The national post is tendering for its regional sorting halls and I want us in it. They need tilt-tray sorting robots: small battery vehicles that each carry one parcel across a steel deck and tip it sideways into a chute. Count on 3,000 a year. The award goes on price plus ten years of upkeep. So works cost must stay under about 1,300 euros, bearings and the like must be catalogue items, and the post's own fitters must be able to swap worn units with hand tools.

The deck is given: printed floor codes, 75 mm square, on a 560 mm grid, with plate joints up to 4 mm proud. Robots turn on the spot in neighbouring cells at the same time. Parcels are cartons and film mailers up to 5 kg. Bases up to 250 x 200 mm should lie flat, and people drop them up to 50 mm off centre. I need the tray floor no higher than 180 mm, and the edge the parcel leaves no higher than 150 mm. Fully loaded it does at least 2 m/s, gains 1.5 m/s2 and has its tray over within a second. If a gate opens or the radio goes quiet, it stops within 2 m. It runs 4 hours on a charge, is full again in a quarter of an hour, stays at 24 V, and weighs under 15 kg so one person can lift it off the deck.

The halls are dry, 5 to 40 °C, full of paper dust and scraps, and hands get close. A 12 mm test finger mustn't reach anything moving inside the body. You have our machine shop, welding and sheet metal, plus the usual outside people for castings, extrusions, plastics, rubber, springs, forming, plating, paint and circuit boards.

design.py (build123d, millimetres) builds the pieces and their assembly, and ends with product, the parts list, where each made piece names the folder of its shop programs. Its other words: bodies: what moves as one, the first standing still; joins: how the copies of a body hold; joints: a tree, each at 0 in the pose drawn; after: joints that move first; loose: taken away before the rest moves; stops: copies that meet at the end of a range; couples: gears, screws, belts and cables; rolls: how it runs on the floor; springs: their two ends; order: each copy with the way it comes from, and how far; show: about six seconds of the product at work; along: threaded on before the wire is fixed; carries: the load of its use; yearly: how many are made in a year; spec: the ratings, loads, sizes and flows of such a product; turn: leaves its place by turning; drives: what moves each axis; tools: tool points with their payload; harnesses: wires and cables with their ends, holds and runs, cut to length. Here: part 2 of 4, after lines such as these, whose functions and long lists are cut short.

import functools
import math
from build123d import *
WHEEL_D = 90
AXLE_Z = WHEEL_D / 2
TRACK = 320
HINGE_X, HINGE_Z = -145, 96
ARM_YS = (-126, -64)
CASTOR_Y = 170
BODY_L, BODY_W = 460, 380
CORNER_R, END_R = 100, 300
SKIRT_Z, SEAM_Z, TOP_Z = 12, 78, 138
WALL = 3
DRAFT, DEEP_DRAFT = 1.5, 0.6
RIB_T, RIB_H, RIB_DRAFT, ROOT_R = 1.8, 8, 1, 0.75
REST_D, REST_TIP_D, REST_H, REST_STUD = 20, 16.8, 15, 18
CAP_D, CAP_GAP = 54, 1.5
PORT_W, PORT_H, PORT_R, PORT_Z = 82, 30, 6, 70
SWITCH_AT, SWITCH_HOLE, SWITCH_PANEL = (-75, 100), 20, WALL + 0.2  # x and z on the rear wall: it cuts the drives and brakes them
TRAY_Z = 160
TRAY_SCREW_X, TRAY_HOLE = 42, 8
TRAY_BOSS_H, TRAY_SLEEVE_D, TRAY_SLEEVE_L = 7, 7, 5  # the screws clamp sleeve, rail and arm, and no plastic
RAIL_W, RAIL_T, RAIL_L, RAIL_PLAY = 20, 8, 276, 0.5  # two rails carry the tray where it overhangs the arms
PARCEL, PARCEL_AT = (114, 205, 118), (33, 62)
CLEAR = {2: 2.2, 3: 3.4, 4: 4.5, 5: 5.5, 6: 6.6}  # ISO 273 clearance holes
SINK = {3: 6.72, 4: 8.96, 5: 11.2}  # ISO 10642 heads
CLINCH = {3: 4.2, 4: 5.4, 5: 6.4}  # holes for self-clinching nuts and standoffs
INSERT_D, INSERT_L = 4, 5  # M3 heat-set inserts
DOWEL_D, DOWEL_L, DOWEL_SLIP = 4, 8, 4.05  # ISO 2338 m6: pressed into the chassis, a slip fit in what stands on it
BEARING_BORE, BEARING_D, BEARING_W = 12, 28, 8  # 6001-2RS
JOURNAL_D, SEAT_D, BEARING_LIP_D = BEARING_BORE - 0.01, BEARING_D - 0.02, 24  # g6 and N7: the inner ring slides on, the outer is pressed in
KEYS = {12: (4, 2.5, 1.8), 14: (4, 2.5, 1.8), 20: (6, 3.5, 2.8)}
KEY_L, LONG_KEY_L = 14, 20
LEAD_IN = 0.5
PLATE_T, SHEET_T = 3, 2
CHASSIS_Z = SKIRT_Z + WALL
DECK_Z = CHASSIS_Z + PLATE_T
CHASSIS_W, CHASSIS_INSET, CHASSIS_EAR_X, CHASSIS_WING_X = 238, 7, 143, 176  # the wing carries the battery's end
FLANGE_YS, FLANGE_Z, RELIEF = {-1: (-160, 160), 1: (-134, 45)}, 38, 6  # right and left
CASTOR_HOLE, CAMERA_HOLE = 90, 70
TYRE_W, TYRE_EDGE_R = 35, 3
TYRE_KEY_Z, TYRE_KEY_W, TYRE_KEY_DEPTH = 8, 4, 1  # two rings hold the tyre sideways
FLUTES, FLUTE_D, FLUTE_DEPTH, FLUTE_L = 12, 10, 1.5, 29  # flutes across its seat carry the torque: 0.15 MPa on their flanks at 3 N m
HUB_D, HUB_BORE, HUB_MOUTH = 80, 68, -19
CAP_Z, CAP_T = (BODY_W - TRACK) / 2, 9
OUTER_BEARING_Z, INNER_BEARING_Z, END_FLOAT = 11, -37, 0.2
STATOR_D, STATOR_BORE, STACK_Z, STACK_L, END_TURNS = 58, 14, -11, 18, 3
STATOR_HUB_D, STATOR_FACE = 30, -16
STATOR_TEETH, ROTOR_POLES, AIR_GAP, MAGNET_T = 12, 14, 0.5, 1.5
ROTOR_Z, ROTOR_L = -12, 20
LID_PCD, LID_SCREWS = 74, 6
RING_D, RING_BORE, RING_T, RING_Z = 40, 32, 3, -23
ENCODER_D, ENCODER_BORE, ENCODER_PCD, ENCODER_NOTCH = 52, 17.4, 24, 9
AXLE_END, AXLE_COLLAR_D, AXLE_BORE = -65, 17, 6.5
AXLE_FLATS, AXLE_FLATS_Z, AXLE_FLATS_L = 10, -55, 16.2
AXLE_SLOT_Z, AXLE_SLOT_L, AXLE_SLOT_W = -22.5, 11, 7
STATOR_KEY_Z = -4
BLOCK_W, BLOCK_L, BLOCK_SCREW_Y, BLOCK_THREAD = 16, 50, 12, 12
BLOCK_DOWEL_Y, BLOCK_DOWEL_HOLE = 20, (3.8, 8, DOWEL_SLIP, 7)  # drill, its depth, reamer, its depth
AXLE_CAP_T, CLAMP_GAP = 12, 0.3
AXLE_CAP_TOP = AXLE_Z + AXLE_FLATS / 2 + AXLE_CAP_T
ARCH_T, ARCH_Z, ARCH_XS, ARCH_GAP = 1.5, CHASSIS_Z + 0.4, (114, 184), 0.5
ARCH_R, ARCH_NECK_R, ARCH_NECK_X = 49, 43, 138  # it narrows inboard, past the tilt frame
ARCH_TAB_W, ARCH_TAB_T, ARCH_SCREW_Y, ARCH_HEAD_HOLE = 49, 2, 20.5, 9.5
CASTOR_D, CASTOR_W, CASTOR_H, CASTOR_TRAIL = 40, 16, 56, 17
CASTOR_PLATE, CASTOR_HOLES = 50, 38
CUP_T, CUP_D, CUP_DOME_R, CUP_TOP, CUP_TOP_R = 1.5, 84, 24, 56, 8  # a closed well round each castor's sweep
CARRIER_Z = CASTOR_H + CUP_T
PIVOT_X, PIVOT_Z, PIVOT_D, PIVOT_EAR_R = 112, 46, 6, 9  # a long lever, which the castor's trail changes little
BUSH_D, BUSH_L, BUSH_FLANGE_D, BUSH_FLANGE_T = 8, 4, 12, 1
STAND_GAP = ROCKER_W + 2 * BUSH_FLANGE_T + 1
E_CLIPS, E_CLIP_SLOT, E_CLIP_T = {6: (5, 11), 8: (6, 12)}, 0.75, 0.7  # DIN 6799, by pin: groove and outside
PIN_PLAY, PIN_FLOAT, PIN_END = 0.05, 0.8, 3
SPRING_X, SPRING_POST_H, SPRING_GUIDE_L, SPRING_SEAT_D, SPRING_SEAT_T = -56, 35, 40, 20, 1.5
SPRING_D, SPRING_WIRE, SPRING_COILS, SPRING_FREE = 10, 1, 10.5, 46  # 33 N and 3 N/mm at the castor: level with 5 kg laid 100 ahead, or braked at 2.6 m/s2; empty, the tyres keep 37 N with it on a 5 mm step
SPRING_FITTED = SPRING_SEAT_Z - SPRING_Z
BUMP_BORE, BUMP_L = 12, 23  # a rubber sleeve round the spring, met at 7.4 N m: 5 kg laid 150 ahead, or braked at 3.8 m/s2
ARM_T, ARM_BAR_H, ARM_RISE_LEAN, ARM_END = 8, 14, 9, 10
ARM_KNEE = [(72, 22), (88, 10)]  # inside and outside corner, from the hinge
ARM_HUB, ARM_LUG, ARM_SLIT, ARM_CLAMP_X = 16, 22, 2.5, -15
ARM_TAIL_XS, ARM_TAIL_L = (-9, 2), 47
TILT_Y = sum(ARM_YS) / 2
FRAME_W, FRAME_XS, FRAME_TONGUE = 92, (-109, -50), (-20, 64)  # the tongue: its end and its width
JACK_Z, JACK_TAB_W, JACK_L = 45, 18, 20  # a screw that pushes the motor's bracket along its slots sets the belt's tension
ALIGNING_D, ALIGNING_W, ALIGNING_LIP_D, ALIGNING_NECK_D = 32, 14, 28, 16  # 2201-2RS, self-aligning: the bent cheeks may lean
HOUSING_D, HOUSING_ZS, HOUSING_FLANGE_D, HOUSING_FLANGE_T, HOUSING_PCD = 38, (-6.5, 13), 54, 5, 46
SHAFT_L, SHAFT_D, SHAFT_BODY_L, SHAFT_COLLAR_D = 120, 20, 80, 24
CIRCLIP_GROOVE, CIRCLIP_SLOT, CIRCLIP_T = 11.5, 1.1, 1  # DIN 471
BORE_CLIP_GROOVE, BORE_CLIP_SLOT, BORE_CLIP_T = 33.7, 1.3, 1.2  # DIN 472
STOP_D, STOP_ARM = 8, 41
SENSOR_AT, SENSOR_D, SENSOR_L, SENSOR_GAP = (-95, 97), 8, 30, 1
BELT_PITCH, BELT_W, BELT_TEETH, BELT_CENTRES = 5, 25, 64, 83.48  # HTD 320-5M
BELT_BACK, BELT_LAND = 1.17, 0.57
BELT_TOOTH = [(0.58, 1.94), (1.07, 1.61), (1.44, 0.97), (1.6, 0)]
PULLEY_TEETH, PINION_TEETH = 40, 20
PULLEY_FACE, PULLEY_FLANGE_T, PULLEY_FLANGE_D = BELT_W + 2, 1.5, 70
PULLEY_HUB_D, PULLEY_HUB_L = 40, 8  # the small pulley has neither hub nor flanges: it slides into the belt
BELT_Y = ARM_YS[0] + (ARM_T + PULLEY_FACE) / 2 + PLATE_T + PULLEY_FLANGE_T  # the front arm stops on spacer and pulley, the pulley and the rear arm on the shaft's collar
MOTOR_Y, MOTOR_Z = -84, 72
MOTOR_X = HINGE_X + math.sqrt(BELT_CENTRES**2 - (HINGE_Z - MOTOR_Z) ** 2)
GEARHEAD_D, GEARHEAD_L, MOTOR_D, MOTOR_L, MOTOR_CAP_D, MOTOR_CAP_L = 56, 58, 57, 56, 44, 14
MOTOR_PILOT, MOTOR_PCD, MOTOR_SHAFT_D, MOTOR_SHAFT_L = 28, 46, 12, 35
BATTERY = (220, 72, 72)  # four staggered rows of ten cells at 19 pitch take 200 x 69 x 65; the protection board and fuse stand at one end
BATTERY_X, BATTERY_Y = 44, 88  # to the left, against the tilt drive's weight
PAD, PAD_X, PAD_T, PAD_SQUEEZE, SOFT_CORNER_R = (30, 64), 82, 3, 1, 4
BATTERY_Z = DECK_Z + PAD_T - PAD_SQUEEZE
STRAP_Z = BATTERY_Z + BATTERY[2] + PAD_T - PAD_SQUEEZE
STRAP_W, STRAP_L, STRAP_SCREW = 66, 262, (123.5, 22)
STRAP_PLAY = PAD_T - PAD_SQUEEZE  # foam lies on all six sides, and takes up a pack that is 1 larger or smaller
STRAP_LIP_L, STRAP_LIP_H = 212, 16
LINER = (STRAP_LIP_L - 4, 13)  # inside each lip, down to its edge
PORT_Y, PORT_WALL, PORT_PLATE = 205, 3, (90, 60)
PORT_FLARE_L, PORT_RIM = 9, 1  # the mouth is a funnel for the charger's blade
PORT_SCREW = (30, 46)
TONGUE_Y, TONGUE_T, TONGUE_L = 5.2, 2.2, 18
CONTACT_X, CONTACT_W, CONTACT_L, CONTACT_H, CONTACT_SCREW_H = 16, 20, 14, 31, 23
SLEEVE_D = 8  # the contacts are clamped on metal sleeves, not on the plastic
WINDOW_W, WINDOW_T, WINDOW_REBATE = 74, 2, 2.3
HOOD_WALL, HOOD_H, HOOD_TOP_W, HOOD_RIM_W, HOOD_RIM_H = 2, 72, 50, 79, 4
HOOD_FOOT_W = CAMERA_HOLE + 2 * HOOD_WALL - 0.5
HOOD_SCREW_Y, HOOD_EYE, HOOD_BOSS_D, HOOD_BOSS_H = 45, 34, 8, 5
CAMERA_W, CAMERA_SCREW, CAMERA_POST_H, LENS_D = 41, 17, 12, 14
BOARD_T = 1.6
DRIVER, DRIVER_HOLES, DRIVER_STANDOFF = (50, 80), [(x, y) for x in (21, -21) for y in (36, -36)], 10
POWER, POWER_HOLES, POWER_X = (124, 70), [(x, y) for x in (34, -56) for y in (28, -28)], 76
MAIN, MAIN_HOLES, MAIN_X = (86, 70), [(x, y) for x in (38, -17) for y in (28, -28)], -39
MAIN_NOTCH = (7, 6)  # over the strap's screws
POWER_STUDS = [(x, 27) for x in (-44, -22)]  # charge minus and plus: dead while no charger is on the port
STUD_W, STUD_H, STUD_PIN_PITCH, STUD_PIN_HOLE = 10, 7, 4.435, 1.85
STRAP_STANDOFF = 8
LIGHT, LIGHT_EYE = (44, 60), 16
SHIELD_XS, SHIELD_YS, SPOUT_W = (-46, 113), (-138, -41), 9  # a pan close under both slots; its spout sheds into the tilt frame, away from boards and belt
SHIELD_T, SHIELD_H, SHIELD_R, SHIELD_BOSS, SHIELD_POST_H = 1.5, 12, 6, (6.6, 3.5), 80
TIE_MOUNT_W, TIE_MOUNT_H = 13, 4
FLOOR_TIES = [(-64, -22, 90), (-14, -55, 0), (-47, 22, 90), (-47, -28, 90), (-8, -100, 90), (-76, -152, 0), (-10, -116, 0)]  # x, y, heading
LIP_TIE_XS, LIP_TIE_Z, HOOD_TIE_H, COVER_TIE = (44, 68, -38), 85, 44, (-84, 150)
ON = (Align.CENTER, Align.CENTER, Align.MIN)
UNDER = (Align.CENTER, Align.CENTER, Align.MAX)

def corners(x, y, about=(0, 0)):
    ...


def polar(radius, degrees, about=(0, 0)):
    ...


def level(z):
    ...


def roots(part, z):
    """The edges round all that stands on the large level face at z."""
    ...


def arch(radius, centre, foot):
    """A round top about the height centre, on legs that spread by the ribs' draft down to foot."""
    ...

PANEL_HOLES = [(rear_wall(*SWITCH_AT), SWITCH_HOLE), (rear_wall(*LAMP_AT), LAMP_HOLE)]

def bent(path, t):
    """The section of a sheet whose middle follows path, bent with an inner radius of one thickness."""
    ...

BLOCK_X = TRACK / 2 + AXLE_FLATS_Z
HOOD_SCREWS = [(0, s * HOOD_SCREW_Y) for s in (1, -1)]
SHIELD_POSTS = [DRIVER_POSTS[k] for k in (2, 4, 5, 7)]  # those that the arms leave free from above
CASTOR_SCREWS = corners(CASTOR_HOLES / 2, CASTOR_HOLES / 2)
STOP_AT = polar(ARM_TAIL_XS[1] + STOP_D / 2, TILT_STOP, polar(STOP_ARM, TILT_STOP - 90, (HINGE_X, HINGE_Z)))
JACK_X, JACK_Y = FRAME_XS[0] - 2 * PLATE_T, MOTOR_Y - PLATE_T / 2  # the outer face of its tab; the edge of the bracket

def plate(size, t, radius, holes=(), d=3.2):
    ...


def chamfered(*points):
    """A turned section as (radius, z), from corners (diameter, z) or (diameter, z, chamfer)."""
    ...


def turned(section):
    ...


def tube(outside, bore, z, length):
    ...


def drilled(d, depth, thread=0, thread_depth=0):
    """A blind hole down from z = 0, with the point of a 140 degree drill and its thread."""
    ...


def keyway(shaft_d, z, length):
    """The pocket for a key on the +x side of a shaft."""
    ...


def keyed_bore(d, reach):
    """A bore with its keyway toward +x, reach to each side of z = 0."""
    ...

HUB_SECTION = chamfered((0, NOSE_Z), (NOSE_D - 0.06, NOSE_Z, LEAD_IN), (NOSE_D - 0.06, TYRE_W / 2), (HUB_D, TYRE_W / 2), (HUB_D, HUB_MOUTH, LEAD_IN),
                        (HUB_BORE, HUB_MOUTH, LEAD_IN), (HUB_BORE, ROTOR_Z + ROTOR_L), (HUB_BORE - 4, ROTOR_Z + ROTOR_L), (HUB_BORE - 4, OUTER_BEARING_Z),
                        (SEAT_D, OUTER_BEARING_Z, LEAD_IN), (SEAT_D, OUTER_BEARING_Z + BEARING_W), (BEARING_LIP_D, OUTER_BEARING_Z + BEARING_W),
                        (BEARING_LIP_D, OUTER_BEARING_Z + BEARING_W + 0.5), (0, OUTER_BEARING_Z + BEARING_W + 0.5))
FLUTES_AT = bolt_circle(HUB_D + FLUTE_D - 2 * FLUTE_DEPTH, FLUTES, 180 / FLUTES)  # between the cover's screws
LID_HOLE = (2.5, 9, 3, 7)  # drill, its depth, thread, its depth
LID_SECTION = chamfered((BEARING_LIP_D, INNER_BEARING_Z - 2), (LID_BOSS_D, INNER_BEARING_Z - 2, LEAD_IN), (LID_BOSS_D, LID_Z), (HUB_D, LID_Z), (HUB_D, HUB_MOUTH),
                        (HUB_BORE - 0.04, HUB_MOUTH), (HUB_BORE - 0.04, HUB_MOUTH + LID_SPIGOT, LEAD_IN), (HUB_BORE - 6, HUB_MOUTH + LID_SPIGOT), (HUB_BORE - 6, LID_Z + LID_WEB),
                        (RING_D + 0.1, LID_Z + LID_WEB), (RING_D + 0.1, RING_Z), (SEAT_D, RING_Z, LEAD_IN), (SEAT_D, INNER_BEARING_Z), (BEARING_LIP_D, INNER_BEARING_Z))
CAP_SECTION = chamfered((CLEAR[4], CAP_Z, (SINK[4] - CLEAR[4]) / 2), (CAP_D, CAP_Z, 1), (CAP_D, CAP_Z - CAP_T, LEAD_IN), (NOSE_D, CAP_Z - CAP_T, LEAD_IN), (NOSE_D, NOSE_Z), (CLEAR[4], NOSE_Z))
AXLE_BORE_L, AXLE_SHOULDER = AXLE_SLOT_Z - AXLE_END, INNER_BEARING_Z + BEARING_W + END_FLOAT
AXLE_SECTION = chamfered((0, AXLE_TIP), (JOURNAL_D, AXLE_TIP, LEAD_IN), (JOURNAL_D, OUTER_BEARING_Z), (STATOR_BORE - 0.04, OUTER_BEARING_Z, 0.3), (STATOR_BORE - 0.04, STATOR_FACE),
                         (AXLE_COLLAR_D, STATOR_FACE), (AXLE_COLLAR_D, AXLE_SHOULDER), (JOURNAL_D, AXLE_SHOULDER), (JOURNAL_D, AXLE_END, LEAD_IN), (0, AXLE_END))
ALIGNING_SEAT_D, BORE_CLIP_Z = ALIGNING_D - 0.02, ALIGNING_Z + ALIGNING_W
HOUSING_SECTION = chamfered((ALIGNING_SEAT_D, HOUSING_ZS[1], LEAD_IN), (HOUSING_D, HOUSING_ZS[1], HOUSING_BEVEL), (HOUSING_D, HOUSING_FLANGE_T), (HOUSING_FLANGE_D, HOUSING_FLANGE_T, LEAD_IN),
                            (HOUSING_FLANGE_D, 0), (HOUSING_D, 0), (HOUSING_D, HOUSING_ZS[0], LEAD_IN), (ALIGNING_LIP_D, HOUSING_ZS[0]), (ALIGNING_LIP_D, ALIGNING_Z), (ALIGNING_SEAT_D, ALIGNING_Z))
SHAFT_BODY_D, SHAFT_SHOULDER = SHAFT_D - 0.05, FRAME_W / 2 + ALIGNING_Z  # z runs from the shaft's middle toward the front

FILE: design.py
SHAFT_COLLAR = (TILT_Y - ARM_YS[1] + ARM_T / 2, TILT_Y - BELT_Y - PULLEY_FACE / 2 - PULLEY_FLANGE_T - PULLEY_HUB_L)
SHAFT_FRONT = chamfered((0, SHAFT_L / 2), (JOURNAL_D, SHAFT_L / 2, LEAD_IN), (JOURNAL_D, SHAFT_SHOULDER), (ALIGNING_NECK_D, SHAFT_SHOULDER), (ALIGNING_NECK_D, SHAFT_BODY_L / 2),
                        (SHAFT_BODY_D, SHAFT_BODY_L / 2, LEAD_IN), (SHAFT_BODY_D, SHAFT_COLLAR[1]), (SHAFT_COLLAR_D, SHAFT_COLLAR[1]))
SHAFT_REAR = chamfered((0, -SHAFT_L / 2), (JOURNAL_D, -SHAFT_L / 2, LEAD_IN), (JOURNAL_D, -SHAFT_BODY_L / 2),
                       (SHAFT_BODY_D, -SHAFT_BODY_L / 2, LEAD_IN), (SHAFT_BODY_D, SHAFT_COLLAR[0]), (SHAFT_COLLAR_D, SHAFT_COLLAR[0]))
SHAFT_KEYS = [*((TILT_Y - y, KEY_L) for y in ARM_YS), (SHAFT_COLLAR[1] + LEAD_IN + LONG_KEY_L / 2, LONG_KEY_L)]  # z, length
PIVOT_GRIP, STOP_GRIP = STAND_GAP + 2 * SHEET_T + PIN_FLOAT, FRAME_W + PIN_FLOAT


def tyre_keys():
    """The rings and flutes in the hub that the tyre fills."""
    with BuildPart() as keys:
        for s in (1, -1):
            add(tube(HUB_D, HUB_D - 2 * TYRE_KEY_DEPTH, s * TYRE_KEY_Z - TYRE_KEY_W / 2, TYRE_KEY_W))
        with BuildSketch(level(TYRE_W / 2)):
            with Locations(*FLUTES_AT):
                Circle(FLUTE_D / 2)
            Circle(HUB_D / 2, mode=Mode.INTERSECT)
        extrude(amount=-FLUTE_L)
    return keys.part


def make_wheel_hub():
    with BuildPart() as hub:
        add(turned(HUB_SECTION))
        add(tyre_keys(), mode=Mode.SUBTRACT)
        Hole(4 / 2)
        with Locations(-level(HUB_MOUTH)), PolarLocations(LID_PCD / 2, LID_SCREWS):
            add(drilled(*LID_HOLE), mode=Mode.SUBTRACT)
    return hub.part


def make_tyre():
    with BuildPart() as tyre:
        Cylinder(WHEEL_D / 2, TYRE_W)
        fillet(tyre.edges().filter_by(GeomType.CIRCLE), TYRE_EDGE_R)
        Hole(HUB_D / 2)
        add(tyre_keys())
    return tyre.part


def make_hub_cover():
    with BuildPart() as lid:
        add(turned(LID_SECTION))
        with PolarLocations(LID_PCD / 2, LID_SCREWS):
            Hole(CLEAR[3] / 2)
    return lid.part


def make_hub_cap():
    return turned(CAP_SECTION)


def make_axle():
    """Its +x side is on top: the flats, the keyway and the slot for the leads."""
    with BuildPart() as axle:
        add(turned(AXLE_SECTION))
        with Locations(-level(AXLE_END)):
            add(drilled(AXLE_BORE, AXLE_BORE_L), mode=Mode.SUBTRACT)
            Cone(0, AXLE_BORE / 2 + LEAD_IN, AXLE_BORE / 2 + LEAD_IN, align=UNDER, mode=Mode.SUBTRACT)
        with Locations(*[(s * AXLE_FLATS, 0, AXLE_FLATS_Z) for s in (1, -1)]):
            Box(AXLE_FLATS, AXLE_COLLAR_D, AXLE_FLATS_L, mode=Mode.SUBTRACT)
        with BuildSketch(Plane.YZ):
            with Locations((0, AXLE_SLOT_Z)):
                SlotOverall(AXLE_SLOT_L, AXLE_SLOT_W, rotation=90)
        extrude(amount=AXLE_COLLAR_D, both=True, mode=Mode.SUBTRACT)
        add(keyway(STATOR_BORE, STATOR_KEY_Z, KEY_L), mode=Mode.SUBTRACT)
    return axle.part


BLOCK_H = AXLE_Z + AXLE_FLATS / 2 - CLAMP_GAP - DECK_Z
BLOCK_SLOT = (JOURNAL_D + 0.05, AXLE_FLATS - CLAMP_GAP)


def make_axle_block():
    with BuildPart() as block:
        Box(BLOCK_W, BLOCK_L, BLOCK_H, align=ON)
        with Locations((0, 0, BLOCK_H)):
            Box(BLOCK_W, *BLOCK_SLOT, align=UNDER, mode=Mode.SUBTRACT)
        chamfer(block.edges().filter_by(Axis.X).group_by(Axis.Z)[-1].sort_by(Axis.Y)[1:3], LEAD_IN)
        with GridLocations(0, 2 * BLOCK_SCREW_Y, 1, 2):  # drilled through, tapped M5 from each end
            Hole(4.2 / 2)
            with Locations((0, 0, 0), (0, 0, BLOCK_H - BLOCK_THREAD)):
                Cylinder(5 / 2, BLOCK_THREAD, align=ON, mode=Mode.SUBTRACT)
        with Locations(-Plane.XY), GridLocations(0, 2 * BLOCK_DOWEL_Y, 1, 2):  # two dowels set the wheel's toe
            add(drilled(*BLOCK_DOWEL_HOLE), mode=Mode.SUBTRACT)
    return block.part


def make_axle_cap():
    with BuildPart() as cap:
        Box(BLOCK_W, BLOCK_L, AXLE_CAP_T, align=ON)
        with GridLocations(0, 2 * BLOCK_SCREW_Y, 1, 2):
            Hole(CLEAR[5] / 2)
        with GridLocations(0, 2 * ARCH_SCREW_Y, 1, 2):  # tapped M3 for the wheel arch
            Hole(3 / 2)
    return cap.part


def make_bearing_housing():
    with BuildPart() as housing:
        add(turned(HOUSING_SECTION))
        add(tube(BORE_CLIP_GROOVE, ALIGNING_LIP_D, BORE_CLIP_Z, BORE_CLIP_SLOT), mode=Mode.SUBTRACT)
        with PolarLocations(HOUSING_PCD / 2, 4, 45):
            Hole(CLEAR[3] / 2)
    return housing.part


def make_tilt_shaft():
    with BuildPart() as shaft:
        add(turned(SHAFT_FRONT + SHAFT_REAR[::-1]))
        add(tube(SHAFT_D, CIRCLIP_GROOVE, SHAFT_SHOULDER + ALIGNING_W, CIRCLIP_SLOT), mode=Mode.SUBTRACT)
        for z, length in SHAFT_KEYS:
            add(keyway(SHAFT_D, z, length), mode=Mode.SUBTRACT)
    return shaft.part


def grooved_pin(d, grip):
    """A pin for holes of diameter d, with grip between its E-clips."""
    with BuildPart() as pin:
        Cylinder((d - PIN_PLAY) / 2, grip + 2 * PIN_END)
        chamfer(pin.edges().filter_by(GeomType.CIRCLE), LEAD_IN)
        for z in (grip / 2, -grip / 2 - E_CLIP_SLOT):
            add(tube(2 * d, E_CLIPS[d][0], z, E_CLIP_SLOT), mode=Mode.SUBTRACT)
    return pin.part


def make_rocker_pin():
    return grooved_pin(PIVOT_D, PIVOT_GRIP)


def make_stop_pin():
    return grooved_pin(STOP_D, STOP_GRIP)


RAIL_Z = TRAY_Z - WALL - TRAY_BOSS_H - RAIL_T
ARM_TOP = RAIL_Z - HINGE_Z
ARM_SCREW_XS = [s * TRAY_SCREW_X - HINGE_X for s in (-1, 1)]


def arm_blank():
    """About the hinge: clamp lug, stop tail, leg, knee, and the bar under the tray."""
    (inner, outer), end, under = ARM_KNEE, ARM_SCREW_XS[1] + ARM_END, ARM_TOP - ARM_BAR_H
    tail = [(ARM_TAIL_XS[0], -ARM_HUB), (ARM_TAIL_XS[0], -ARM_TAIL_L), (ARM_TAIL_XS[1], -ARM_TAIL_L), (ARM_TAIL_XS[1], -ARM_HUB)]
    with BuildPart() as blank:
        with BuildSketch() as outline:
            Polygon((0, ARM_HUB), (-ARM_LUG, ARM_HUB), (-ARM_LUG, -ARM_HUB), *tail, outer, (outer[0] + ARM_RISE_LEAN, under), (end, under),
                    (end, ARM_TOP), (inner[0] + ARM_RISE_LEAN, ARM_TOP), inner, align=None)
            fillet([v for v in outline.vertices() if not ARM_LUG < v.X < end - 1], 3)
            fillet([v for v in outline.vertices() if ARM_LUG < v.X < ARM_SCREW_XS[0]], 14)
        extrude(amount=ARM_T / 2, both=True)
    return blank.part


def make_tilt_arm():
    with BuildPart() as arm:
        add(arm_blank())
        add(keyed_bore(SHAFT_D, ARM_T), mode=Mode.SUBTRACT)
        with Locations((0, 0, ARM_T / 2)):
            Cone(SHAFT_D / 2, SHAFT_D / 2 + LEAD_IN, LEAD_IN, align=UNDER, mode=Mode.SUBTRACT)
        Box(ARM_LUG, ARM_SLIT, ARM_T, align=(Align.MAX, Align.CENTER, Align.CENTER), mode=Mode.SUBTRACT)
        for x, y, d in [(ARM_CLAMP_X, ARM_HUB, CLEAR[4]), (ARM_CLAMP_X, -ARM_HUB, 4), *((x, ARM_TOP - ARM_BAR_H / 2, 4) for x in ARM_SCREW_XS)]:
            with Locations((x, y, 0)):
                Cylinder(d / 2, 2 * ARM_HUB, rotation=(90, 0, 0), mode=Mode.SUBTRACT)
    return arm.part


def make_castor_spring():
    return tube(SPRING_D, SPRING_D - 2 * SPRING_WIRE, 0, SPRING_FITTED)


def make_bump_stop():
    return tube(SPRING_SEAT_D, BUMP_BORE, 0, BUMP_L)


# ---------------------------------------------------------------- small mouldings

PORT_DEPTH = BODY_L / 2 - PORT_Y - 0.5
PORT_SCREWS = [(s * PORT_SCREW[0], PORT_SCREW[1] - PORT_Z) for s in (1, -1)]
CONTACT_SCREWS = [(s * CONTACT_X, CONTACT_SCREW_H) for s in (-1, 1)]


def contact_slots():
    """Through the back plate, high enough for the contacts' ramps, and covered by their legs"""
    half = SHEET_T / 2
    with BuildPart() as slots:
        with BuildSketch(Plane.YZ.offset(CONTACT_X), Plane.YZ.offset(-CONTACT_X)):
            Polygon((-half - 0.4, 0), (TONGUE_Y + 0.1, 0), (TONGUE_Y, WALL), (-half - 0.3, WALL), align=None)
        extrude(amount=CONTACT_W / 2 + 0.2, both=True)
    return slots.part


def make_charge_port():
    """A cup on a back plate, open toward +z; the contacts lie under its tongue."""
    with BuildPart() as port:
        with BuildSketch(level(PORT_DEPTH)):
            RectangleRounded(PORT_W, PORT_H, PORT_R)
        with BuildSketch(level(WALL)):
            RectangleRounded(PORT_W + 0.8, PORT_H + 0.8, PORT_R + 0.4)
        loft()
        with BuildSketch(-level(PORT_DEPTH)):
            RectangleRounded(PORT_W - 2 * PORT_WALL, PORT_H - 2 * PORT_WALL, PORT_R - PORT_WALL)
        extrude(amount=PORT_DEPTH - WALL, taper=RIB_DRAFT, mode=Mode.SUBTRACT)
        with BuildSketch(level(PORT_DEPTH - PORT_FLARE_L)):
            RectangleRounded(PORT_W - 2 * PORT_WALL - 1, PORT_H - 2 * PORT_WALL - 1, PORT_R - PORT_WALL)
        with BuildSketch(level(PORT_DEPTH)):
            RectangleRounded(PORT_W, PORT_H - 2 * PORT_RIM, PORT_R)
        loft(mode=Mode.SUBTRACT)
        with Locations((0, 0, PORT_DEPTH - END_R - 0.1)):  # the mouth follows the body's bow
            Cylinder(END_R, 2 * PORT_H, rotation=(90, 0, 0), mode=Mode.INTERSECT)
        with BuildSketch(level(WALL)):
            with Locations((0, TONGUE_Y + TONGUE_T / 2)):
                Rectangle(PORT_W - PORT_RIM, TONGUE_T)
        extrude(amount=TONGUE_L, taper=0.6)
        add(plate(PORT_PLATE, WALL, 4))
        fillet(roots(port.part, WALL), ROOT_R)
        for d, places in ((CLEAR[4], PORT_SCREWS), (SLEEVE_D + 0.2, CONTACT_SCREWS)):
            with Locations(*places):
                Hole(d / 2)
        add(contact_slots(), mode=Mode.SUBTRACT)
    return port.part


def cup_form(inset=0):
    """A dome over the wheel's sweep and a turret round the castor's plate, or with an inset the room in them."""
    radius, axle, dome = CUP_D / 2 - inset, CASTOR_D / 2, CUP_DOME_R - inset
    foot = radius + (axle - SKIRT_Z) * math.tan(math.radians(DRAFT))
    with BuildPart() as form:
        with BuildSketch(Plane.XZ):
            with BuildLine():
                Polyline((radius - dome, axle + dome), (0, axle + dome), (0, SKIRT_Z), (foot, SKIRT_Z), (radius, axle))
                CenterArc((radius - dome, axle), dome, 0, 90)
            make_face()
        revolve(axis=Axis.Z)
        with BuildSketch(-level(CARRIER_Z - inset)):
            RectangleRounded(CUP_TOP - 2 * inset, CUP_TOP - 2 * inset, CUP_TOP_R - inset)
        extrude(amount=CARRIER_Z - CUP_DOME_R, taper=-DRAFT)
    return form.part


def make_castor_cup():
    with BuildPart() as cup:
        add(cup_form())
        add(cup_form(CUP_T), mode=Mode.SUBTRACT)
        with Locations(*CASTOR_SCREWS):
            Hole(CLEAR[4] / 2)
    return cup.part


def arch_form(inset=0):
    """The left wheel's arch as a full body, or with an inset the room in it."""
    inner, outer, top = ARCH_XS[0] + inset, ARCH_XS[1] - inset, AXLE_Z + ARCH_R + 1
    lean = (top - ARCH_Z) * math.tan(math.radians(RIB_DRAFT))
    with BuildPart() as form:
        loft([Plane.YZ.offset(x) * arch(radius - inset, AXLE_Z, ARCH_Z) for x, radius in ((ARCH_XS[0] - 1, ARCH_NECK_R), (ARCH_NECK_X, ARCH_R), (ARCH_XS[1] + 1, ARCH_R))], ruled=True)
        with BuildSketch(Plane.XZ):
            Polygon((inner, ARCH_Z), (outer, ARCH_Z), (outer - lean, top), (inner + lean, top), align=None)
        extrude(amount=WHEEL_D, both=True, mode=Mode.INTERSECT)
        sides = form.faces().sort_by(Axis.X)
        fillet([edge for side in (sides[0], sides[-1]) for edge in side.edges().sort_by(Axis.Z)[1:]], ARCH_T + ROOT_R - inset)
    return form.part


def arch_porch():
    """The tab that lies on the axle cap, with all that is under it."""
    with BuildPart() as porch:
        with BuildSketch(level(AXLE_CAP_TOP + ARCH_TAB_T), mode=Mode.PRIVATE) as tab:
            with Locations((BLOCK_X + BLOCK_W / 2, 0)):
                RectangleRounded(2 * BLOCK_W - 2, ARCH_TAB_W, 3)
        extrude(-tab.sketch.face(), AXLE_CAP_TOP + ARCH_TAB_T - ARCH_Z, taper=-RIB_DRAFT)
    return porch.part


def arch_notch():
    """The room for the chassis's flange."""
    with BuildPart() as notch:
        with BuildSketch(level(FLANGE_Z + ARCH_GAP), mode=Mode.PRIVATE) as top:
            with Locations((CHASSIS_W / 2 + ARCH_GAP, 0)):
                Rectangle(3 * PLATE_T, 2 * ARCH_R, align=(Align.MAX, Align.CENTER))
        extrude(-top.sketch.face(), FLANGE_Z + ARCH_GAP - ARCH_Z, taper=-RIB_DRAFT)
    return notch.part


def make_wheel_arch():
    """Its inner side stands over the chassis's flange and round the axle block, its outer side round the hub cap."""
    with BuildPart() as housing:
        add([arch_form(), arch_porch()])
        add(arch_form(ARCH_T), mode=Mode.SUBTRACT)
        add(arch_porch().split(level(AXLE_CAP_TOP), Keep.BOTTOM), mode=Mode.SUBTRACT)
        add(arch_notch(), mode=Mode.SUBTRACT)
        extrude(Plane.YZ.offset(TRACK / 2) * arch(CAP_D / 2 + 2, AXLE_Z, ARCH_Z), CAP_Z, dir=(1, 0, 0), mode=Mode.SUBTRACT)
        for d, y in ((ARCH_HEAD_HOLE, BLOCK_SCREW_Y), (CLEAR[3], ARCH_SCREW_Y)):
            with Locations((BLOCK_X, y, AXLE_CAP_TOP), (BLOCK_X, -y, AXLE_CAP_TOP)):
                Hole(d / 2)
    return housing.part


def shield_form(inset=0):
    """The pan as a full body, or with an inset the room in it."""
    (left, right), (front, rear) = SHIELD_XS, SHIELD_YS
    with BuildPart() as form:
        with BuildSketch(level(SHIELD_H), mode=Mode.PRIVATE) as rim:
            with Locations(((left + right) / 2, (front + rear) / 2)):
                RectangleRounded(right - left - 2 * inset, rear - front - 2 * inset, SHIELD_R - inset)
        extrude(-rim.sketch.face(), SHIELD_H - inset, taper=DRAFT)
        fillet(form.edges().group_by(Axis.Z)[0], SHIELD_T + ROOT_R - inset)
    return form.part


def make_debris_shield():
    with BuildPart() as shield:
        add(shield_form())
        add(shield_form(SHIELD_T), mode=Mode.SUBTRACT)
        with Locations(*SHIELD_POSTS):  # the screws' seats stand above what lies in the pan
            Cylinder(SHIELD_BOSS[0] / 2, SHIELD_BOSS[1], align=ON)
            fillet(roots(shield.part, SHIELD_T), ROOT_R)
            Hole(CLEAR[3] / 2)
        with BuildSketch(Plane.YZ.offset(SHIELD_XS[0])) as spout:
            with Locations((ARM_YS[0], SHIELD_T + SHIELD_H / 2)):
                Trapezoid(SPOUT_W, SHIELD_H, 90 - DRAFT, rotation=180)
            fillet(spout.vertices().group_by(Axis.Y)[0], SHIELD_T)
        extrude(amount=SHIELD_R, both=True, mode=Mode.SUBTRACT)
    return shield.part


CAMERA_SCREWS = corners(CAMERA_SCREW, CAMERA_SCREW)


def hood_room():
    """The window's rebate and the camera's field of view."""
    with BuildPart() as room:
        with BuildSketch():
            RectangleRounded(WINDOW_W + 0.6, WINDOW_W + 0.6, 6)
        extrude(amount=WINDOW_REBATE)
        for z, width in ((WINDOW_REBATE, CAMERA_HOLE), (HOOD_H - HOOD_WALL, HOOD_TOP_W - 2 * HOOD_WALL + 0.5)):
            with BuildSketch(level(z)):
                RectangleRounded(width, width, 4)
        loft()
    return room.part


def hood_form():
    with BuildPart() as form:
        with BuildSketch():
            RectangleRounded(HOOD_RIM_W, HOOD_RIM_W, 8)
        extrude(amount=HOOD_RIM_H, taper=DRAFT)
        with BuildSketch():
            SlotCenterToCenter(2 * HOOD_SCREW_Y, 11, rotation=90)
        extrude(amount=WALL, taper=DRAFT)
        for z, width in ((HOOD_RIM_H, HOOD_FOOT_W), (HOOD_H, HOOD_TOP_W)):
            with BuildSketch(level(z)):
                RectangleRounded(width, width, 4 + HOOD_WALL)
        loft()
        fillet(roots(form.part, HOOD_RIM_H), ROOT_R)
        with BuildSketch(level(HOOD_H)):  # a collar round the lamps, and bosses for the inserts
            Circle(HOOD_EYE / 2 + RIB_T)
            with Locations(*CAMERA_SCREWS):
                Circle(HOOD_BOSS_D / 2)
        extrude(amount=HOOD_BOSS_H, taper=DRAFT)
    return form.part


def make_camera_hood():
    with BuildPart() as hood:
        add(hood_form())
        add(hood_room(), mode=Mode.SUBTRACT)
        with Locations((0, 0, HOOD_H - HOOD_WALL)):
            Cone(HOOD_EYE / 2 + 0.2, HOOD_EYE / 2, HOOD_WALL + HOOD_BOSS_H, align=ON, mode=Mode.SUBTRACT)
            with Locations(*CAMERA_SCREWS):
                Cylinder(INSERT_D / 2, HOOD_WALL + HOOD_BOSS_H, align=ON, mode=Mode.SUBTRACT)
        with Locations(*HOOD_SCREWS):
            Hole(CLEAR[4] / 2)
    return hood.part


# ---------------------------------------------------------------- bare boards


def make_driver_board():
    return plate(DRIVER, BOARD_T, 2, DRIVER_HOLES)


def make_power_board():
    with BuildPart() as board:
        add(plate(POWER, BOARD_T, 2, POWER_HOLES))
        with Locations(*POWER_STUDS), GridLocations(STUD_PIN_PITCH, STUD_PIN_PITCH, 3, 3):
            Hole(STUD_PIN_HOLE / 2)
    return board.part


def make_main_board():
    with BuildPart() as board:
        add(plate(MAIN, BOARD_T, 2, MAIN_HOLES))
        with BuildSketch(), Locations(*[(-MAIN[0] / 2, s * STRAP_SCREW[1]) for s in (1, -1)]):
            SlotOverall(2 * MAIN_NOTCH[0], MAIN_NOTCH[1])
        extrude(amount=BOARD_T, mode=Mode.SUBTRACT)
    return board.part


def make_light_board():
    with BuildPart() as board:
        add(plate(LIGHT, BOARD_T, 2, CAMERA_SCREWS))
        Hole(LIGHT_EYE / 2)
    return board.part


def make_encoder_board():
    with BuildPart() as board:
        with BuildSketch():
            Circle(ENCODER_D / 2)
            Circle(ENCODER_BORE / 2, mode=Mode.SUBTRACT)
            RectangleRounded(STATOR_HUB_D / 2, ENCODER_NOTCH, 2, align=(Align.MIN, Align.CENTER), mode=Mode.SUBTRACT)  # the phase leads pass here
            with PolarLocations(ENCODER_PCD / 2, 2, 90):
                Circle(CLEAR[2] / 2, mode=Mode.SUBTRACT)
        extrude(amount=BOARD_T)
    return board.part


# ---------------------------------------------------------------- bought units

STATOR_YOKE_D, TOOTH_W, SHOE_T = 36, 5, 1.6


def make_stator_core():
    with BuildPart() as core:
        with BuildSketch(level(STACK_Z)):
            Circle(STATOR_D / 2)
            Circle(STATOR_D / 2 - SHOE_T, mode=Mode.SUBTRACT)
            with PolarLocations(STATOR_D / 2, STATOR_TEETH, 180 / STATOR_TEETH):
                Rectangle(4 * SHOE_T, 2, mode=Mode.SUBTRACT)
            with PolarLocations(STATOR_D / 4, STATOR_TEETH):
                Rectangle(STATOR_D / 2 - SHOE_T, TOOTH_W)
            Circle(STATOR_YOKE_D / 2)
        extrude(amount=STACK_L)
        with Locations((0, 0, STATOR_FACE)):
            Cylinder(STATOR_HUB_D / 2, STACK_Z - STATOR_FACE, align=ON)
            with PolarLocations(ENCODER_PCD / 2, 2, 90):
                Cylinder(2 / 2, 6, align=ON, mode=Mode.SUBTRACT)
        add(keyed_bore(STATOR_BORE, STACK_L), mode=Mode.SUBTRACT)
    return core.part


def make_stator_winding():
    inner, outer = STATOR_YOKE_D / 2 + 0.2, STATOR_D / 2 - SHOE_T - 1
    with BuildPart() as coil:
        for x, width in ((inner, 9), (outer, 13)):
            with BuildSketch(Plane.YZ.offset(x)):
                RectangleRounded(width, STACK_L + 2 * END_TURNS, END_TURNS)
        loft()
        Box(STATOR_D, TOOTH_W, STACK_L, mode=Mode.SUBTRACT)
    with BuildPart() as winding:
        with Locations((0, 0, STACK_Z + STACK_L / 2)), PolarLocations(0, STATOR_TEETH):
            add(coil.part)
        add(tube(2 * inner + 6, 2 * inner + 2, STACK_Z - END_TURNS + 0.5, 2))  # the links from coil to coil
    return winding.part


def make_rotor():
    inside = STATOR_D / 2 + AIR_GAP
    with BuildPart() as rotor:
        with BuildSketch(level(ROTOR_Z)):
            Circle(inside + MAGNET_T)
            Circle(inside, mode=Mode.SUBTRACT)
            with PolarLocations(inside, ROTOR_POLES):
                Rectangle(3 * MAGNET_T, 2, mode=Mode.SUBTRACT)
        extrude(amount=ROTOR_L)
        bore, top = 2 * (inside + MAGNET_T), ROTOR_Z + ROTOR_L
        add(turned(chamfered((bore, ROTOR_Z), (HUB_BORE - 0.05, ROTOR_Z, LEAD_IN), (HUB_BORE - 0.05, top, LEAD_IN), (bore, top))))
    return rotor.part


def make_ring_magnet():
    return turned(chamfered((RING_BORE, 0), (RING_D, 0, 0.3), (RING_D, RING_T, 0.3), (RING_BORE, RING_T)))


def make_bearing_inner():
    return turned(chamfered((BEARING_BORE, 0, 0.3), (17.1, 0), (17.1, BEARING_W), (BEARING_BORE, BEARING_W, 0.3)))


def make_bearing_outer():
    return turned(chamfered((17.2, 0.3), (23, 0.3), (23, 0), (BEARING_D, 0, 0.3), (BEARING_D, BEARING_W, 0.3), (23, BEARING_W), (23, BEARING_W - 0.3), (17.2, BEARING_W - 0.3)))


def make_aligning_inner():
    return turned(chamfered((BEARING_BORE, 0, 0.6), (17.5, 0), (17.5, ALIGNING_W), (BEARING_BORE, ALIGNING_W, 0.6)))


def make_aligning_outer():
    return turned(chamfered((17.6, 0.3), (26.5, 0.3), (26.5, 0), (ALIGNING_D, 0, 0.6), (ALIGNING_D, ALIGNING_W, 0.6), (26.5, ALIGNING_W), (26.5, ALIGNING_W - 0.3), (17.6, ALIGNING_W - 0.3)))


FORK_TOP, FORK_GAP, RACE_D = CASTOR_H - 9, 19, 32
CASTOR_HUB_D, CASTOR_BEARING_D, CASTOR_SPACER_D = 18, 13, 7  # a 695-2RS bearing at each end of the hub, and a spacer from its inner ring to the fork


def make_castor_plate():
    under = CASTOR_H - SHEET_T
    with BuildPart() as top:
        with Locations((0, 0, under)):
            add(plate((CASTOR_PLATE, CASTOR_PLATE), SHEET_T, 5, CASTOR_SCREWS, CLEAR[4]))
        head = FORK_TOP - SHEET_T - 0.1  # upper race and king pin
        add(turned(chamfered((0, under), (RACE_D - 8, under), (RACE_D - 2, FORK_TOP + 3.6), (7, FORK_TOP + 3.6), (7, head), (11, head), (8, head - 1.5), (0, head - 1.5))))
    return top.part

def make_castor_fork():
    x, axle = (FORK_GAP + SHEET_T) / 2, (CASTOR_TRAIL, CASTOR_D / 2)
    with BuildPart() as fork:
        extrude(Plane.XZ * bent([(-x, 0), (-x, FORK_TOP - SHEET_T / 2), (x, FORK_TOP - SHEET_T / 2), (x, 0)], SHEET_T), CASTOR_D, both=True)
        with BuildSketch(Plane.YZ) as side:
            Polygon((-RACE_D / 2, FORK_TOP), (-RACE_D / 2, FORK_TOP - 6), (axle[0] - 3, axle[1] - 6), (axle[0] + 8, axle[1] - 6), (RACE_D / 2, FORK_TOP), align=None)
            fillet(side.vertices().group_by(Axis.Y)[0], 5)
        extrude(amount=CASTOR_D, both=True, mode=Mode.INTERSECT)
        with Locations((0, 0, FORK_TOP)):
            Cone(RACE_D / 2, RACE_D / 2 - 1, 3.5, align=ON)
            Cylinder(3.6, 10, mode=Mode.SUBTRACT)
        with Locations(Location((0, *axle), (0, 90, 0))):  # riveted axle
            Cylinder(2.5, FORK_GAP)
            with Locations(*[(0, 0, s * (x + SHEET_T / 2)) for s in (1, -1)]):
                Cylinder(4, 3)
    return fork.part


def make_castor_wheel():
    with BuildPart() as wheel:
        Cylinder(CASTOR_D / 2, CASTOR_W)
        fillet(wheel.edges().filter_by(GeomType.CIRCLE), 3)
        with Locations((0, 0, CASTOR_W / 2), (0, 0, -CASTOR_W / 2)):
            Cylinder(CASTOR_D / 2 - 6, 6, mode=Mode.SUBTRACT)
        Cylinder(CASTOR_HUB_D / 2, CASTOR_W)
        with Locations((0, 0, CASTOR_W / 2), (0, 0, -CASTOR_W / 2)):
            Cylinder(CASTOR_BEARING_D / 2, 2 * LEAD_IN, mode=Mode.SUBTRACT)
        Cylinder(CASTOR_SPACER_D / 2, FORK_GAP - 0.4)
        Hole(2.55)
    return wheel.part


def make_gear_motor():
    motor, cap = -GEARHEAD_L, -GEARHEAD_L - MOTOR_L
    with BuildPart() as unit:
        add(turned(chamfered((0, -12), (12.1, -12), (12.1, 2), (MOTOR_PILOT, 2, LEAD_IN), (MOTOR_PILOT, 0), (GEARHEAD_D, 0, 1), (GEARHEAD_D, motor + 3, 1), (GEARHEAD_D - 6, motor + 3), (GEARHEAD_D - 6, motor),
                             (MOTOR_D, motor, 1), (MOTOR_D, cap, 2), (MOTOR_CAP_D, cap), (MOTOR_CAP_D, cap - MOTOR_CAP_L, 2), (0, cap - MOTOR_CAP_L))))
        with PolarLocations(MOTOR_PCD / 2, 4, 45):
            Cylinder(4 / 2, 10, align=UNDER, mode=Mode.SUBTRACT)
    return unit.part


def make_gear_motor_shaft():
    with BuildPart() as shaft:
        add(turned(chamfered((0, -11.9), (MOTOR_SHAFT_D, -11.9), (MOTOR_SHAFT_D, MOTOR_SHAFT_L, LEAD_IN), (0, MOTOR_SHAFT_L))))
        add(keyway(MOTOR_SHAFT_D, MOTOR_SHAFT_L - LONG_KEY_L / 2 - 3, LONG_KEY_L), rotation=(0, 0, 180))  # it comes with its key
    return shaft.part


PULLEY_R, PINION_R = (n * BELT_PITCH / math.tau for n in (PULLEY_TEETH, PINION_TEETH))
BELT_LEAN = math.asin((PULLEY_R - PINION_R) / BELT_CENTRES)
BELT_RUN = BELT_CENTRES * math.cos(BELT_LEAN)
BELT_SLOPE = math.degrees(math.asin((MOTOR_Z - HINGE_Z) / BELT_CENTRES))
BELT_TOP = 90 - math.degrees(BELT_LEAN) + BELT_SLOPE


def belt_point(s, h):
    """The point s along the belt from the top of the large pulley, and h outside its pitch line."""
    s, wrap, top = s % (BELT_TEETH * BELT_PITCH), PINION_R * (math.pi - 2 * BELT_LEAN), 90 - math.degrees(BELT_LEAN)
    if s < BELT_RUN:
        return polar(s, top - 90, polar(PULLEY_R + h, top))
    if s < BELT_RUN + wrap:
        return polar(PINION_R + h, top - math.degrees((s - BELT_RUN) / PINION_R), (BELT_CENTRES, 0))
    if s < 2 * BELT_RUN + wrap:
        return polar(s - BELT_RUN - wrap, -top - 90, polar(PINION_R + h, -top, (BELT_CENTRES, 0)))
    return polar(PULLEY_R + h, -top - math.degrees((s - 2 * BELT_RUN - wrap) / PULLEY_R))


def make_belt():
    tooth = [(-u, depth) for u, depth in BELT_TOOTH[::-1]] + BELT_TOOTH
    (x1, y1), (x2, y2) = belt_point(0, BELT_BACK), belt_point(BELT_RUN, BELT_BACK)
    with BuildPart() as belt:
        with BuildSketch():
            with BuildLine():
                Line((x2, y2), (x1, y1))
                ThreePointArc((x1, y1), (-PULLEY_R - BELT_BACK, 0), (x1, -y1))
                Line((x1, -y1), (x2, -y2))
                ThreePointArc((x2, -y2), (BELT_CENTRES + PINION_R + BELT_BACK, 0), (x2, y2))
            make_face()
            Polygon(*[belt_point(k * BELT_PITCH + u, -BELT_LAND - depth) for k in range(BELT_TEETH) for u, depth in tooth][::-1], align=None, mode=Mode.SUBTRACT)
        extrude(amount=BELT_W)
    return belt.part


PULLEY_SCREW_Z = -PULLEY_FACE / 2 - PULLEY_FLANGE_T - PULLEY_HUB_L / 2


def set_screw_seats(bore, z):
    """Where a pulley's two set screws bear: on the key and on the shaft."""
    width, depth, _ = KEYS[bore]
    return [Location((bore / 2 - depth + width, 0, z), (0, 90, 0)), Location((0, bore / 2, z), (-90, 0, 0))]


def toothed_pulley(teeth, first_groove):
    """About the middle of the belt."""
    radius = teeth * BELT_PITCH / math.tau - BELT_LAND
    with BuildPart() as pulley:
        with BuildSketch():
            Circle(radius)
            with PolarLocations(radius, teeth, first_groove):
                SlotOverall(4.3, 3.25, mode=Mode.SUBTRACT)
        extrude(amount=PULLEY_FACE / 2, both=True)
    return pulley.part


def make_shaft_pulley():
    with BuildPart() as pulley:
        add(toothed_pulley(PULLEY_TEETH, BELT_TOP))
        with Locations(*[(0, 0, s * (PULLEY_FACE + PULLEY_FLANGE_T) / 2) for s in (1, -1)]):
            Cylinder(PULLEY_FLANGE_D / 2, PULLEY_FLANGE_T)
        with Locations((0, 0, PULLEY_SCREW_Z)):
            Cylinder(PULLEY_HUB_D / 2, PULLEY_HUB_L)
        add(keyed_bore(SHAFT_D, PULLEY_FACE), mode=Mode.SUBTRACT)
        with Locations(*set_screw_seats(SHAFT_D, PULLEY_SCREW_Z)):
            Cylinder(5 / 2, SHAFT_D, mode=Mode.SUBTRACT)
    return pulley.part


def make_motor_pulley():
    with BuildPart() as pulley:
        add(toothed_pulley(PINION_TEETH, 180 - BELT_TOP - math.degrees(BELT_RUN / PINION_R)))
        add(keyed_bore(MOTOR_SHAFT_D, PULLEY_FACE), mode=Mode.SUBTRACT)
        with Locations(*set_screw_seats(MOTOR_SHAFT_D, 0)):
            Cylinder(4 / 2, SHAFT_D, mode=Mode.SUBTRACT)
    return pulley.part


def make_tray_sensor():
    return turned(chamfered((0, 0), (SENSOR_D, 0, LEAD_IN), (SENSOR_D, SENSOR_L - 4), (6, SENSOR_L - 4), (5, SENSOR_L), (0, SENSOR_L)))


def make_battery():
    with BuildPart() as pack:
        Box(*BATTERY, align=ON)
        fillet(pack.edges(), 3)
    return pack.part


def make_camera():
    with BuildPart() as camera:
        add(plate((CAMERA_W, CAMERA_W), BOARD_T, 2, CAMERA_SCREWS))
        Box(17, 17, 8, align=UNDER)
        Cylinder(LENS_D / 2, 19, align=UNDER)
        with Locations((0, 0, BOARD_T)):  # processor and socket
            Box(12, 12, 1.4, align=ON)
            with Locations((-14, 0, 0)):
                Box(4.5, 12, 6, align=ON)
    return camera.part


def make_rest():
    with BuildPart() as rest:
        Cone(REST_D / 2, REST_TIP_D / 2, REST_H, align=ON)
        fillet(rest.edges().group_by(Axis.Z)[-1], 1.2)
        Cylinder(REST_D / 2 - 1, 1.5, align=ON, mode=Mode.SUBTRACT)
    return rest.part


def make_rest_stud():
    return turned(chamfered((0, 1.5), (REST_D - 2, 1.5), (REST_D - 2, 0), (6, 0), (6, -REST_STUD, 0.6), (0, -REST_STUD)))


SWITCH_BALL, SWITCH_DEPTH, SWITCH_TAB_L, SWITCH_TAB_PITCH = 16.6, 14, 8, 7
LAMP_L = 18


def make_switch():
    radius = SWITCH_HOLE / 2 - 0.15
    with BuildPart() as body:
        Cylinder(11.5, 2, align=ON)
        fillet(body.edges().group_by(Axis.Z)[-1], 1)
        Cylinder(radius, SWITCH_DEPTH, align=UNDER)
        with BuildSketch(Plane.XZ):  # sprung catches
            Polygon((radius - 1, -SWITCH_PANEL), (radius - 1, 1 - SWITCH_DEPTH), (radius - 0.4, 1 - SWITCH_DEPTH), (radius + 0.6, -SWITCH_PANEL), align=None)
            mirror(about=Plane.YZ)
        extrude(amount=2.5, both=True)
        Sphere(SWITCH_BALL / 2 + 0.2, mode=Mode.SUBTRACT)
        with Locations((0, 0, -SWITCH_DEPTH)), GridLocations(0, SWITCH_TAB_PITCH, 1, 2):
            Box(4.8, 0.8, SWITCH_TAB_L, align=UNDER)
    return body.part


def make_switch_rocker():
    with BuildPart() as rocker:
        Sphere(SWITCH_BALL / 2)
        with BuildSketch(Plane.YZ):
            Polygon((-10, -5.5), (10, -2.5), (10, 5.5), (0, 1.8), (-10, 1.8), align=None)
        extrude(amount=SWITCH_BALL, both=True, mode=Mode.INTERSECT)
    return rocker.part


def make_lamp():
    return turned(chamfered((0, 2.5), (5, 2.5, 0.8), (5, 1.5), (10, 1.5, LEAD_IN), (10, 0), (8, 0), (8, -LAMP_L, LEAD_IN), (0, -LAMP_L)))


def make_board_terminal():
    with BuildPart() as terminal:
        Box(STUD_W, STUD_W, STUD_H, align=ON)
        with GridLocations(STUD_PIN_PITCH, STUD_PIN_PITCH, 3, 3):
            Box(1.1, 1.1, 2.5, align=UNDER)
        with Locations((0, 0, LEAD_IN)):
            Cylinder(5 / 2, STUD_H, align=ON, mode=Mode.SUBTRACT)
    return terminal.part


def make_tie_mount():
    with BuildPart() as mount:
        add(plate((TIE_MOUNT_W, TIE_MOUNT_W), 1.2, 1.5))
        Box(8, 5, TIE_MOUNT_H, align=ON)
        with Locations((0, 0, 1.2)):
            Box(4, 5, 1.6, align=ON, mode=Mode.SUBTRACT)
    return mount.part


def make_parcel():
    with BuildPart() as carton:
        Box(*PARCEL, align=ON)
        fillet(carton.edges(), 3)
    return carton.part


# ---------------------------------------------------------------- standard parts


def hexagon(flats, z, height):
    with BuildPart() as prism:
        with BuildSketch(level(z)):
            RegularPolygon(flats / 2, 6, major_radius=False)
        extrude(amount=height)
    return prism.part


def socketed(section, key, depth):
    with BuildPart() as screw:
        add(turned(chamfered(*section)))
        add(hexagon(key, section[0][1] - depth, depth), mode=Mode.SUBTRACT)
    return screw.part


def shank(d, length, top=0):
    return [(d, top), (d, -length, 0.12 * d), (0, -length)]


@functools.cache
def make_cap_screw(d, length):
    """ISO 4762"""
    head, key = {2: (3.8, 1.5), 3: (5.5, 2.5), 4: (7, 3), 5: (8.5, 4)}[d]
    return socketed([(0, d), (head, d, 0.1 * d), (head, 0), *shank(d, length)], key, 0.55 * d)


@functools.cache
def make_button_screw(d, length):
    """ISO 7380"""
    rim, crown, high = 0.95 * d, 0.42 * d, 0.55 * d
    with BuildPart() as screw:
        with BuildSketch(Plane.XZ):
            with BuildLine():
                Polyline((rim, 0.08 * d), *chamfered((2 * rim, 0), *shank(d, length)), (0, high), (crown, high))
                RadiusArc((crown, high), (rim, 0.08 * d), 1.1 * d)
            make_face()
        revolve(axis=Axis.Z)
        add(hexagon((d + 1) / 2, 0.4 * high, high), mode=Mode.SUBTRACT)
    return screw.part


@functools.cache
def make_countersunk_screw(d, length):
    """ISO 10642"""
    return socketed([(0, 0), (SINK[d], 0), *shank(d, length, (d - SINK[d]) / 2)], (d + 1) / 2, 0.44 * d)


def make_set_screw(d, length):
    """ISO 4026"""
    return socketed([(0, 0), *shank(d, length)], d / 2, 0.6 * d)


def make_shoulder_screw(length, d=6, thread=5, reach=9.5, head=10, high=4.5):
    """ISO 7379"""
    return socketed([(0, length + high), (head, length + high, LEAD_IN), (head, length), (d, length), (d, 0), *shank(thread, reach)], d / 2, 0.4 * d)


@functools.cache
def make_nut(d, flats, height, flange=0):
    with BuildPart() as nut:
        add(hexagon(flats, 0, height))
        add(turned(chamfered((0, 0), (1.2 * flats, 0, 0.11 * flats), (1.2 * flats, height, 0.11 * flats), (0, height))), mode=Mode.INTERSECT)
        if flange:
            Cylinder(flange / 2, 1.2, align=ON)
        Hole(d / 2)
    return nut.part


@functools.cache
def make_clinch_nut(d):
    body = {4: 7.9, 5: 8.7}[d]
    return turned(chamfered((d, -0.9), (CLINCH[d], -0.9), (CLINCH[d], 0), (body, 0), (body, 2), (d, 2)))


@functools.cache
def make_post(d, length, stud):
    """A hexagon standoff, male below and female above."""
    with BuildPart() as post:
        add(hexagon({3: 5.5, 4: 7, 5: 8}[d], 0, length))
        Cylinder(d / 2, stud, align=UNDER)
        with Locations((0, 0, length)):
            Cylinder(d / 2, 2 * d + 1, align=UNDER, mode=Mode.SUBTRACT)
    return post.part


def make_circlip():
    with BuildPart() as clip:
        with BuildSketch():
            with Locations((0, 0.3)):
                Circle(CIRCLIP_GROOVE / 2 + 1.5)
            with Locations((0, -7)):
                RectangleRounded(9, 4, 1.5)
                Rectangle(2.4, 6, mode=Mode.SUBTRACT)
                with GridLocations(5.8, 0, 2, 1):
                    Circle(0.85, mode=Mode.SUBTRACT)
            Circle(CIRCLIP_GROOVE / 2, mode=Mode.SUBTRACT)
        extrude(amount=CIRCLIP_T)
    return clip.part


def make_bore_clip():
    with BuildPart() as clip:
        with BuildSketch():
            Circle(BORE_CLIP_GROOVE / 2)
            with Locations((0, -0.6)):
                Circle(BORE_CLIP_GROOVE / 2 - 2.6, mode=Mode.SUBTRACT)
            with Locations((0, -12.5)):
                RectangleRounded(14, 5, 2)
                Rectangle(4, 10, mode=Mode.SUBTRACT)
                with GridLocations(9, 0, 2, 1):
                    Circle(1.25, mode=Mode.SUBTRACT)
        extrude(amount=BORE_CLIP_T)
    return clip.part


def make_dowel():
    return turned(chamfered((0, 0), (DOWEL_D, 0, 0.4), (DOWEL_D, DOWEL_L, 0.4), (0, DOWEL_L)))


def make_e_clip(groove, outside):
    with BuildPart() as clip:
        add(tube(outside, groove, 0, E_CLIP_T))
        Box(outside, 0.82 * groove, E_CLIP_T, align=(Align.MIN, Align.CENTER, Align.MIN), mode=Mode.SUBTRACT)
    return clip.part


def make_bush(length):
    """As sold: a little larger than its seat."""
    low = BUSH_FLANGE_T - length
    return turned(chamfered((PIVOT_D, low), (BUSH_D + 0.04, low, LEAD_IN), (BUSH_D + 0.04, 0), (BUSH_FLANGE_D, 0), (BUSH_FLANGE_D, BUSH_FLANGE_T), (PIVOT_D, BUSH_FLANGE_T)))


# ---------------------------------------------------------------- places

HOME = Rot(0, 0, -90)  # the robot's own frame on the floor: it heads for -x
FLIP = Rot(180, 0, 0)


def world(x, y, z):
    """A point or a way of the robot's own frame, in the floor's."""
    return [round(v, 4) + 0.0 for v in (HOME * Pos(x, y, z)).position]


def up(places, z, on=HOME):
    return [on * Pos(x, y, z) for x, y in places]


def down(places, z, on=HOME):
    return [at * FLIP for at in up(places, z, on)]


def facing(way, y, at=(HINGE_X, HINGE_Z)):
    """On a lengthwise axis, with z toward the front (-1) or the back (1) and y up."""
    return HOME * Plane((at[0], y, at[1]), x_dir=(-way, 0, 0), z_dir=(0, way, 0)).location


ABOVE, BELOW, FRONT, BACK, LEFT, RIGHT = [0, 0, 1], [0, 0, -1], world(0, -1, 0), world(0, 1, 0), world(1, 0, 0), world(-1, 0, 0)
WHEELS = [HOME * Plane((s * TRACK / 2, 0, AXLE_Z), x_dir=(0, 0, 1), z_dir=(s, 0, 0)).location for s in (1, -1)]  # left, right
WHEEL_BEARINGS = [wheel * Pos(0, 0, z) for wheel in WHEELS for z in (INNER_BEARING_Z, OUTER_BEARING_Z)]
CASTORS = up([(0, -CASTOR_Y), (0, CASTOR_Y)], 0)  # front, rear
STRAP = HOME * Pos(BATTERY_X, BATTERY_Y, 0)
BATTERY_PADS = [*(STRAP * Pos(s * PAD_X, 0, z) for z in (DECK_Z, STRAP_Z - PAD_T) for s in (1, -1)),  # below, above, and on the strap's legs
                *(STRAP * Rot(0, 0, side) * Pos(BATTERY[0] / 2 + STRAP_PLAY, 0, BATTERY_Z + BATTERY[2] / 2) * Rot(0, -90, 0) for side in (0, 180))]
BATTERY_LINERS = [STRAP * Rot(0, 0, side) * Pos(0, BATTERY[1] / 2 + STRAP_PLAY, STRAP_Z - STRAP_LIP_H + LINER[1] / 2) * Rot(90, 0, 0) for side in (0, 180)]
CHEEKS = [facing(s, TILT_Y + s * FRAME_W / 2) for s in (-1, 1)]
SHAFT = facing(-1, TILT_Y)
MOTOR = facing(-1, MOTOR_Y, (MOTOR_X, MOTOR_Z))
PULLEY = facing(-1, BELT_Y)
PINION = facing(1, BELT_Y, (MOTOR_X, MOTOR_Z))
PIN = facing(-1, -CASTOR_Y, (PIVOT_X, PIVOT_Z))
STOP = facing(-1, TILT_Y, STOP_AT)
PORT = facing(1, PORT_Y, (0, PORT_Z))
SWITCH_PLACE, LAMP_PLACE = (HOME * at for at, _ in PANEL_HOLES)
JACK = HOME * Pos(JACK_X, JACK_Y, JACK_Z) * Rot(0, -90, 0)
SENSOR_Y = ARM_YS[0] - ARM_T / 2 - SENSOR_GAP
DRIVER_Z, UPPER_BOARD_Z = CHASSIS_Z + DRIVER_STANDOFF, STRAP_Z + STRAP_STANDOFF
STUDS_AT = [(POWER_X + x, BATTERY_Y + y) for x, y in POWER_STUDS]
SHIELD_Z = DRIVER_Z + BOARD_T + SHIELD_POST_H
HOOD_CEILING = DECK_Z + HOOD_H - HOOD_WALL
LIGHT_Z = DECK_Z + HOOD_H + HOOD_BOSS_H + BOARD_T
CAMERA_Z = LIGHT_Z + CAMERA_POST_H
LIP_Y = BATTERY_Y - BATTERY[1] / 2 - STRAP_PLAY - SHEET_T
HOOD_LEAN = math.degrees(math.atan2((HOOD_FOOT_W - HOOD_TOP_W) / 2, HOOD_H - HOOD_RIM_H))
HOOD_FRONT = Pos(0, -HOOD_FOOT_W / 2, DECK_Z + HOOD_RIM_H) * Rot(90 - HOOD_LEAN, 0, 0)
TIE_MOUNTS = [*(HOME * Pos(x, y, DECK_Z) * Rot(0, 0, heading) for x, y, heading in FLOOR_TIES),
              *(facing(-1, LIP_Y, (x, LIP_TIE_Z)) * Rot(0, 0, 90) for x in LIP_TIE_XS),
              *(HOME * Rot(0, 0, side) * HOOD_FRONT * Pos(0, HOOD_TIE_H, 0) for side in (0, 90)),
              HOME * Pos(*COVER_TIE, TOP_Z - WALL) * FLIP * Rot(0, 0, 180)]

if __name__ == "__main__":
    hub, tyre, hub_cover, hub_cap, axle = make_wheel_hub(), make_tyre(), make_hub_cover(), make_hub_cap(), make_axle()
    core, winding, rotor, ring_magnet, encoder_board = make_stator_core(), make_stator_winding(), make_rotor(), make_ring_magnet(), make_encoder_board()
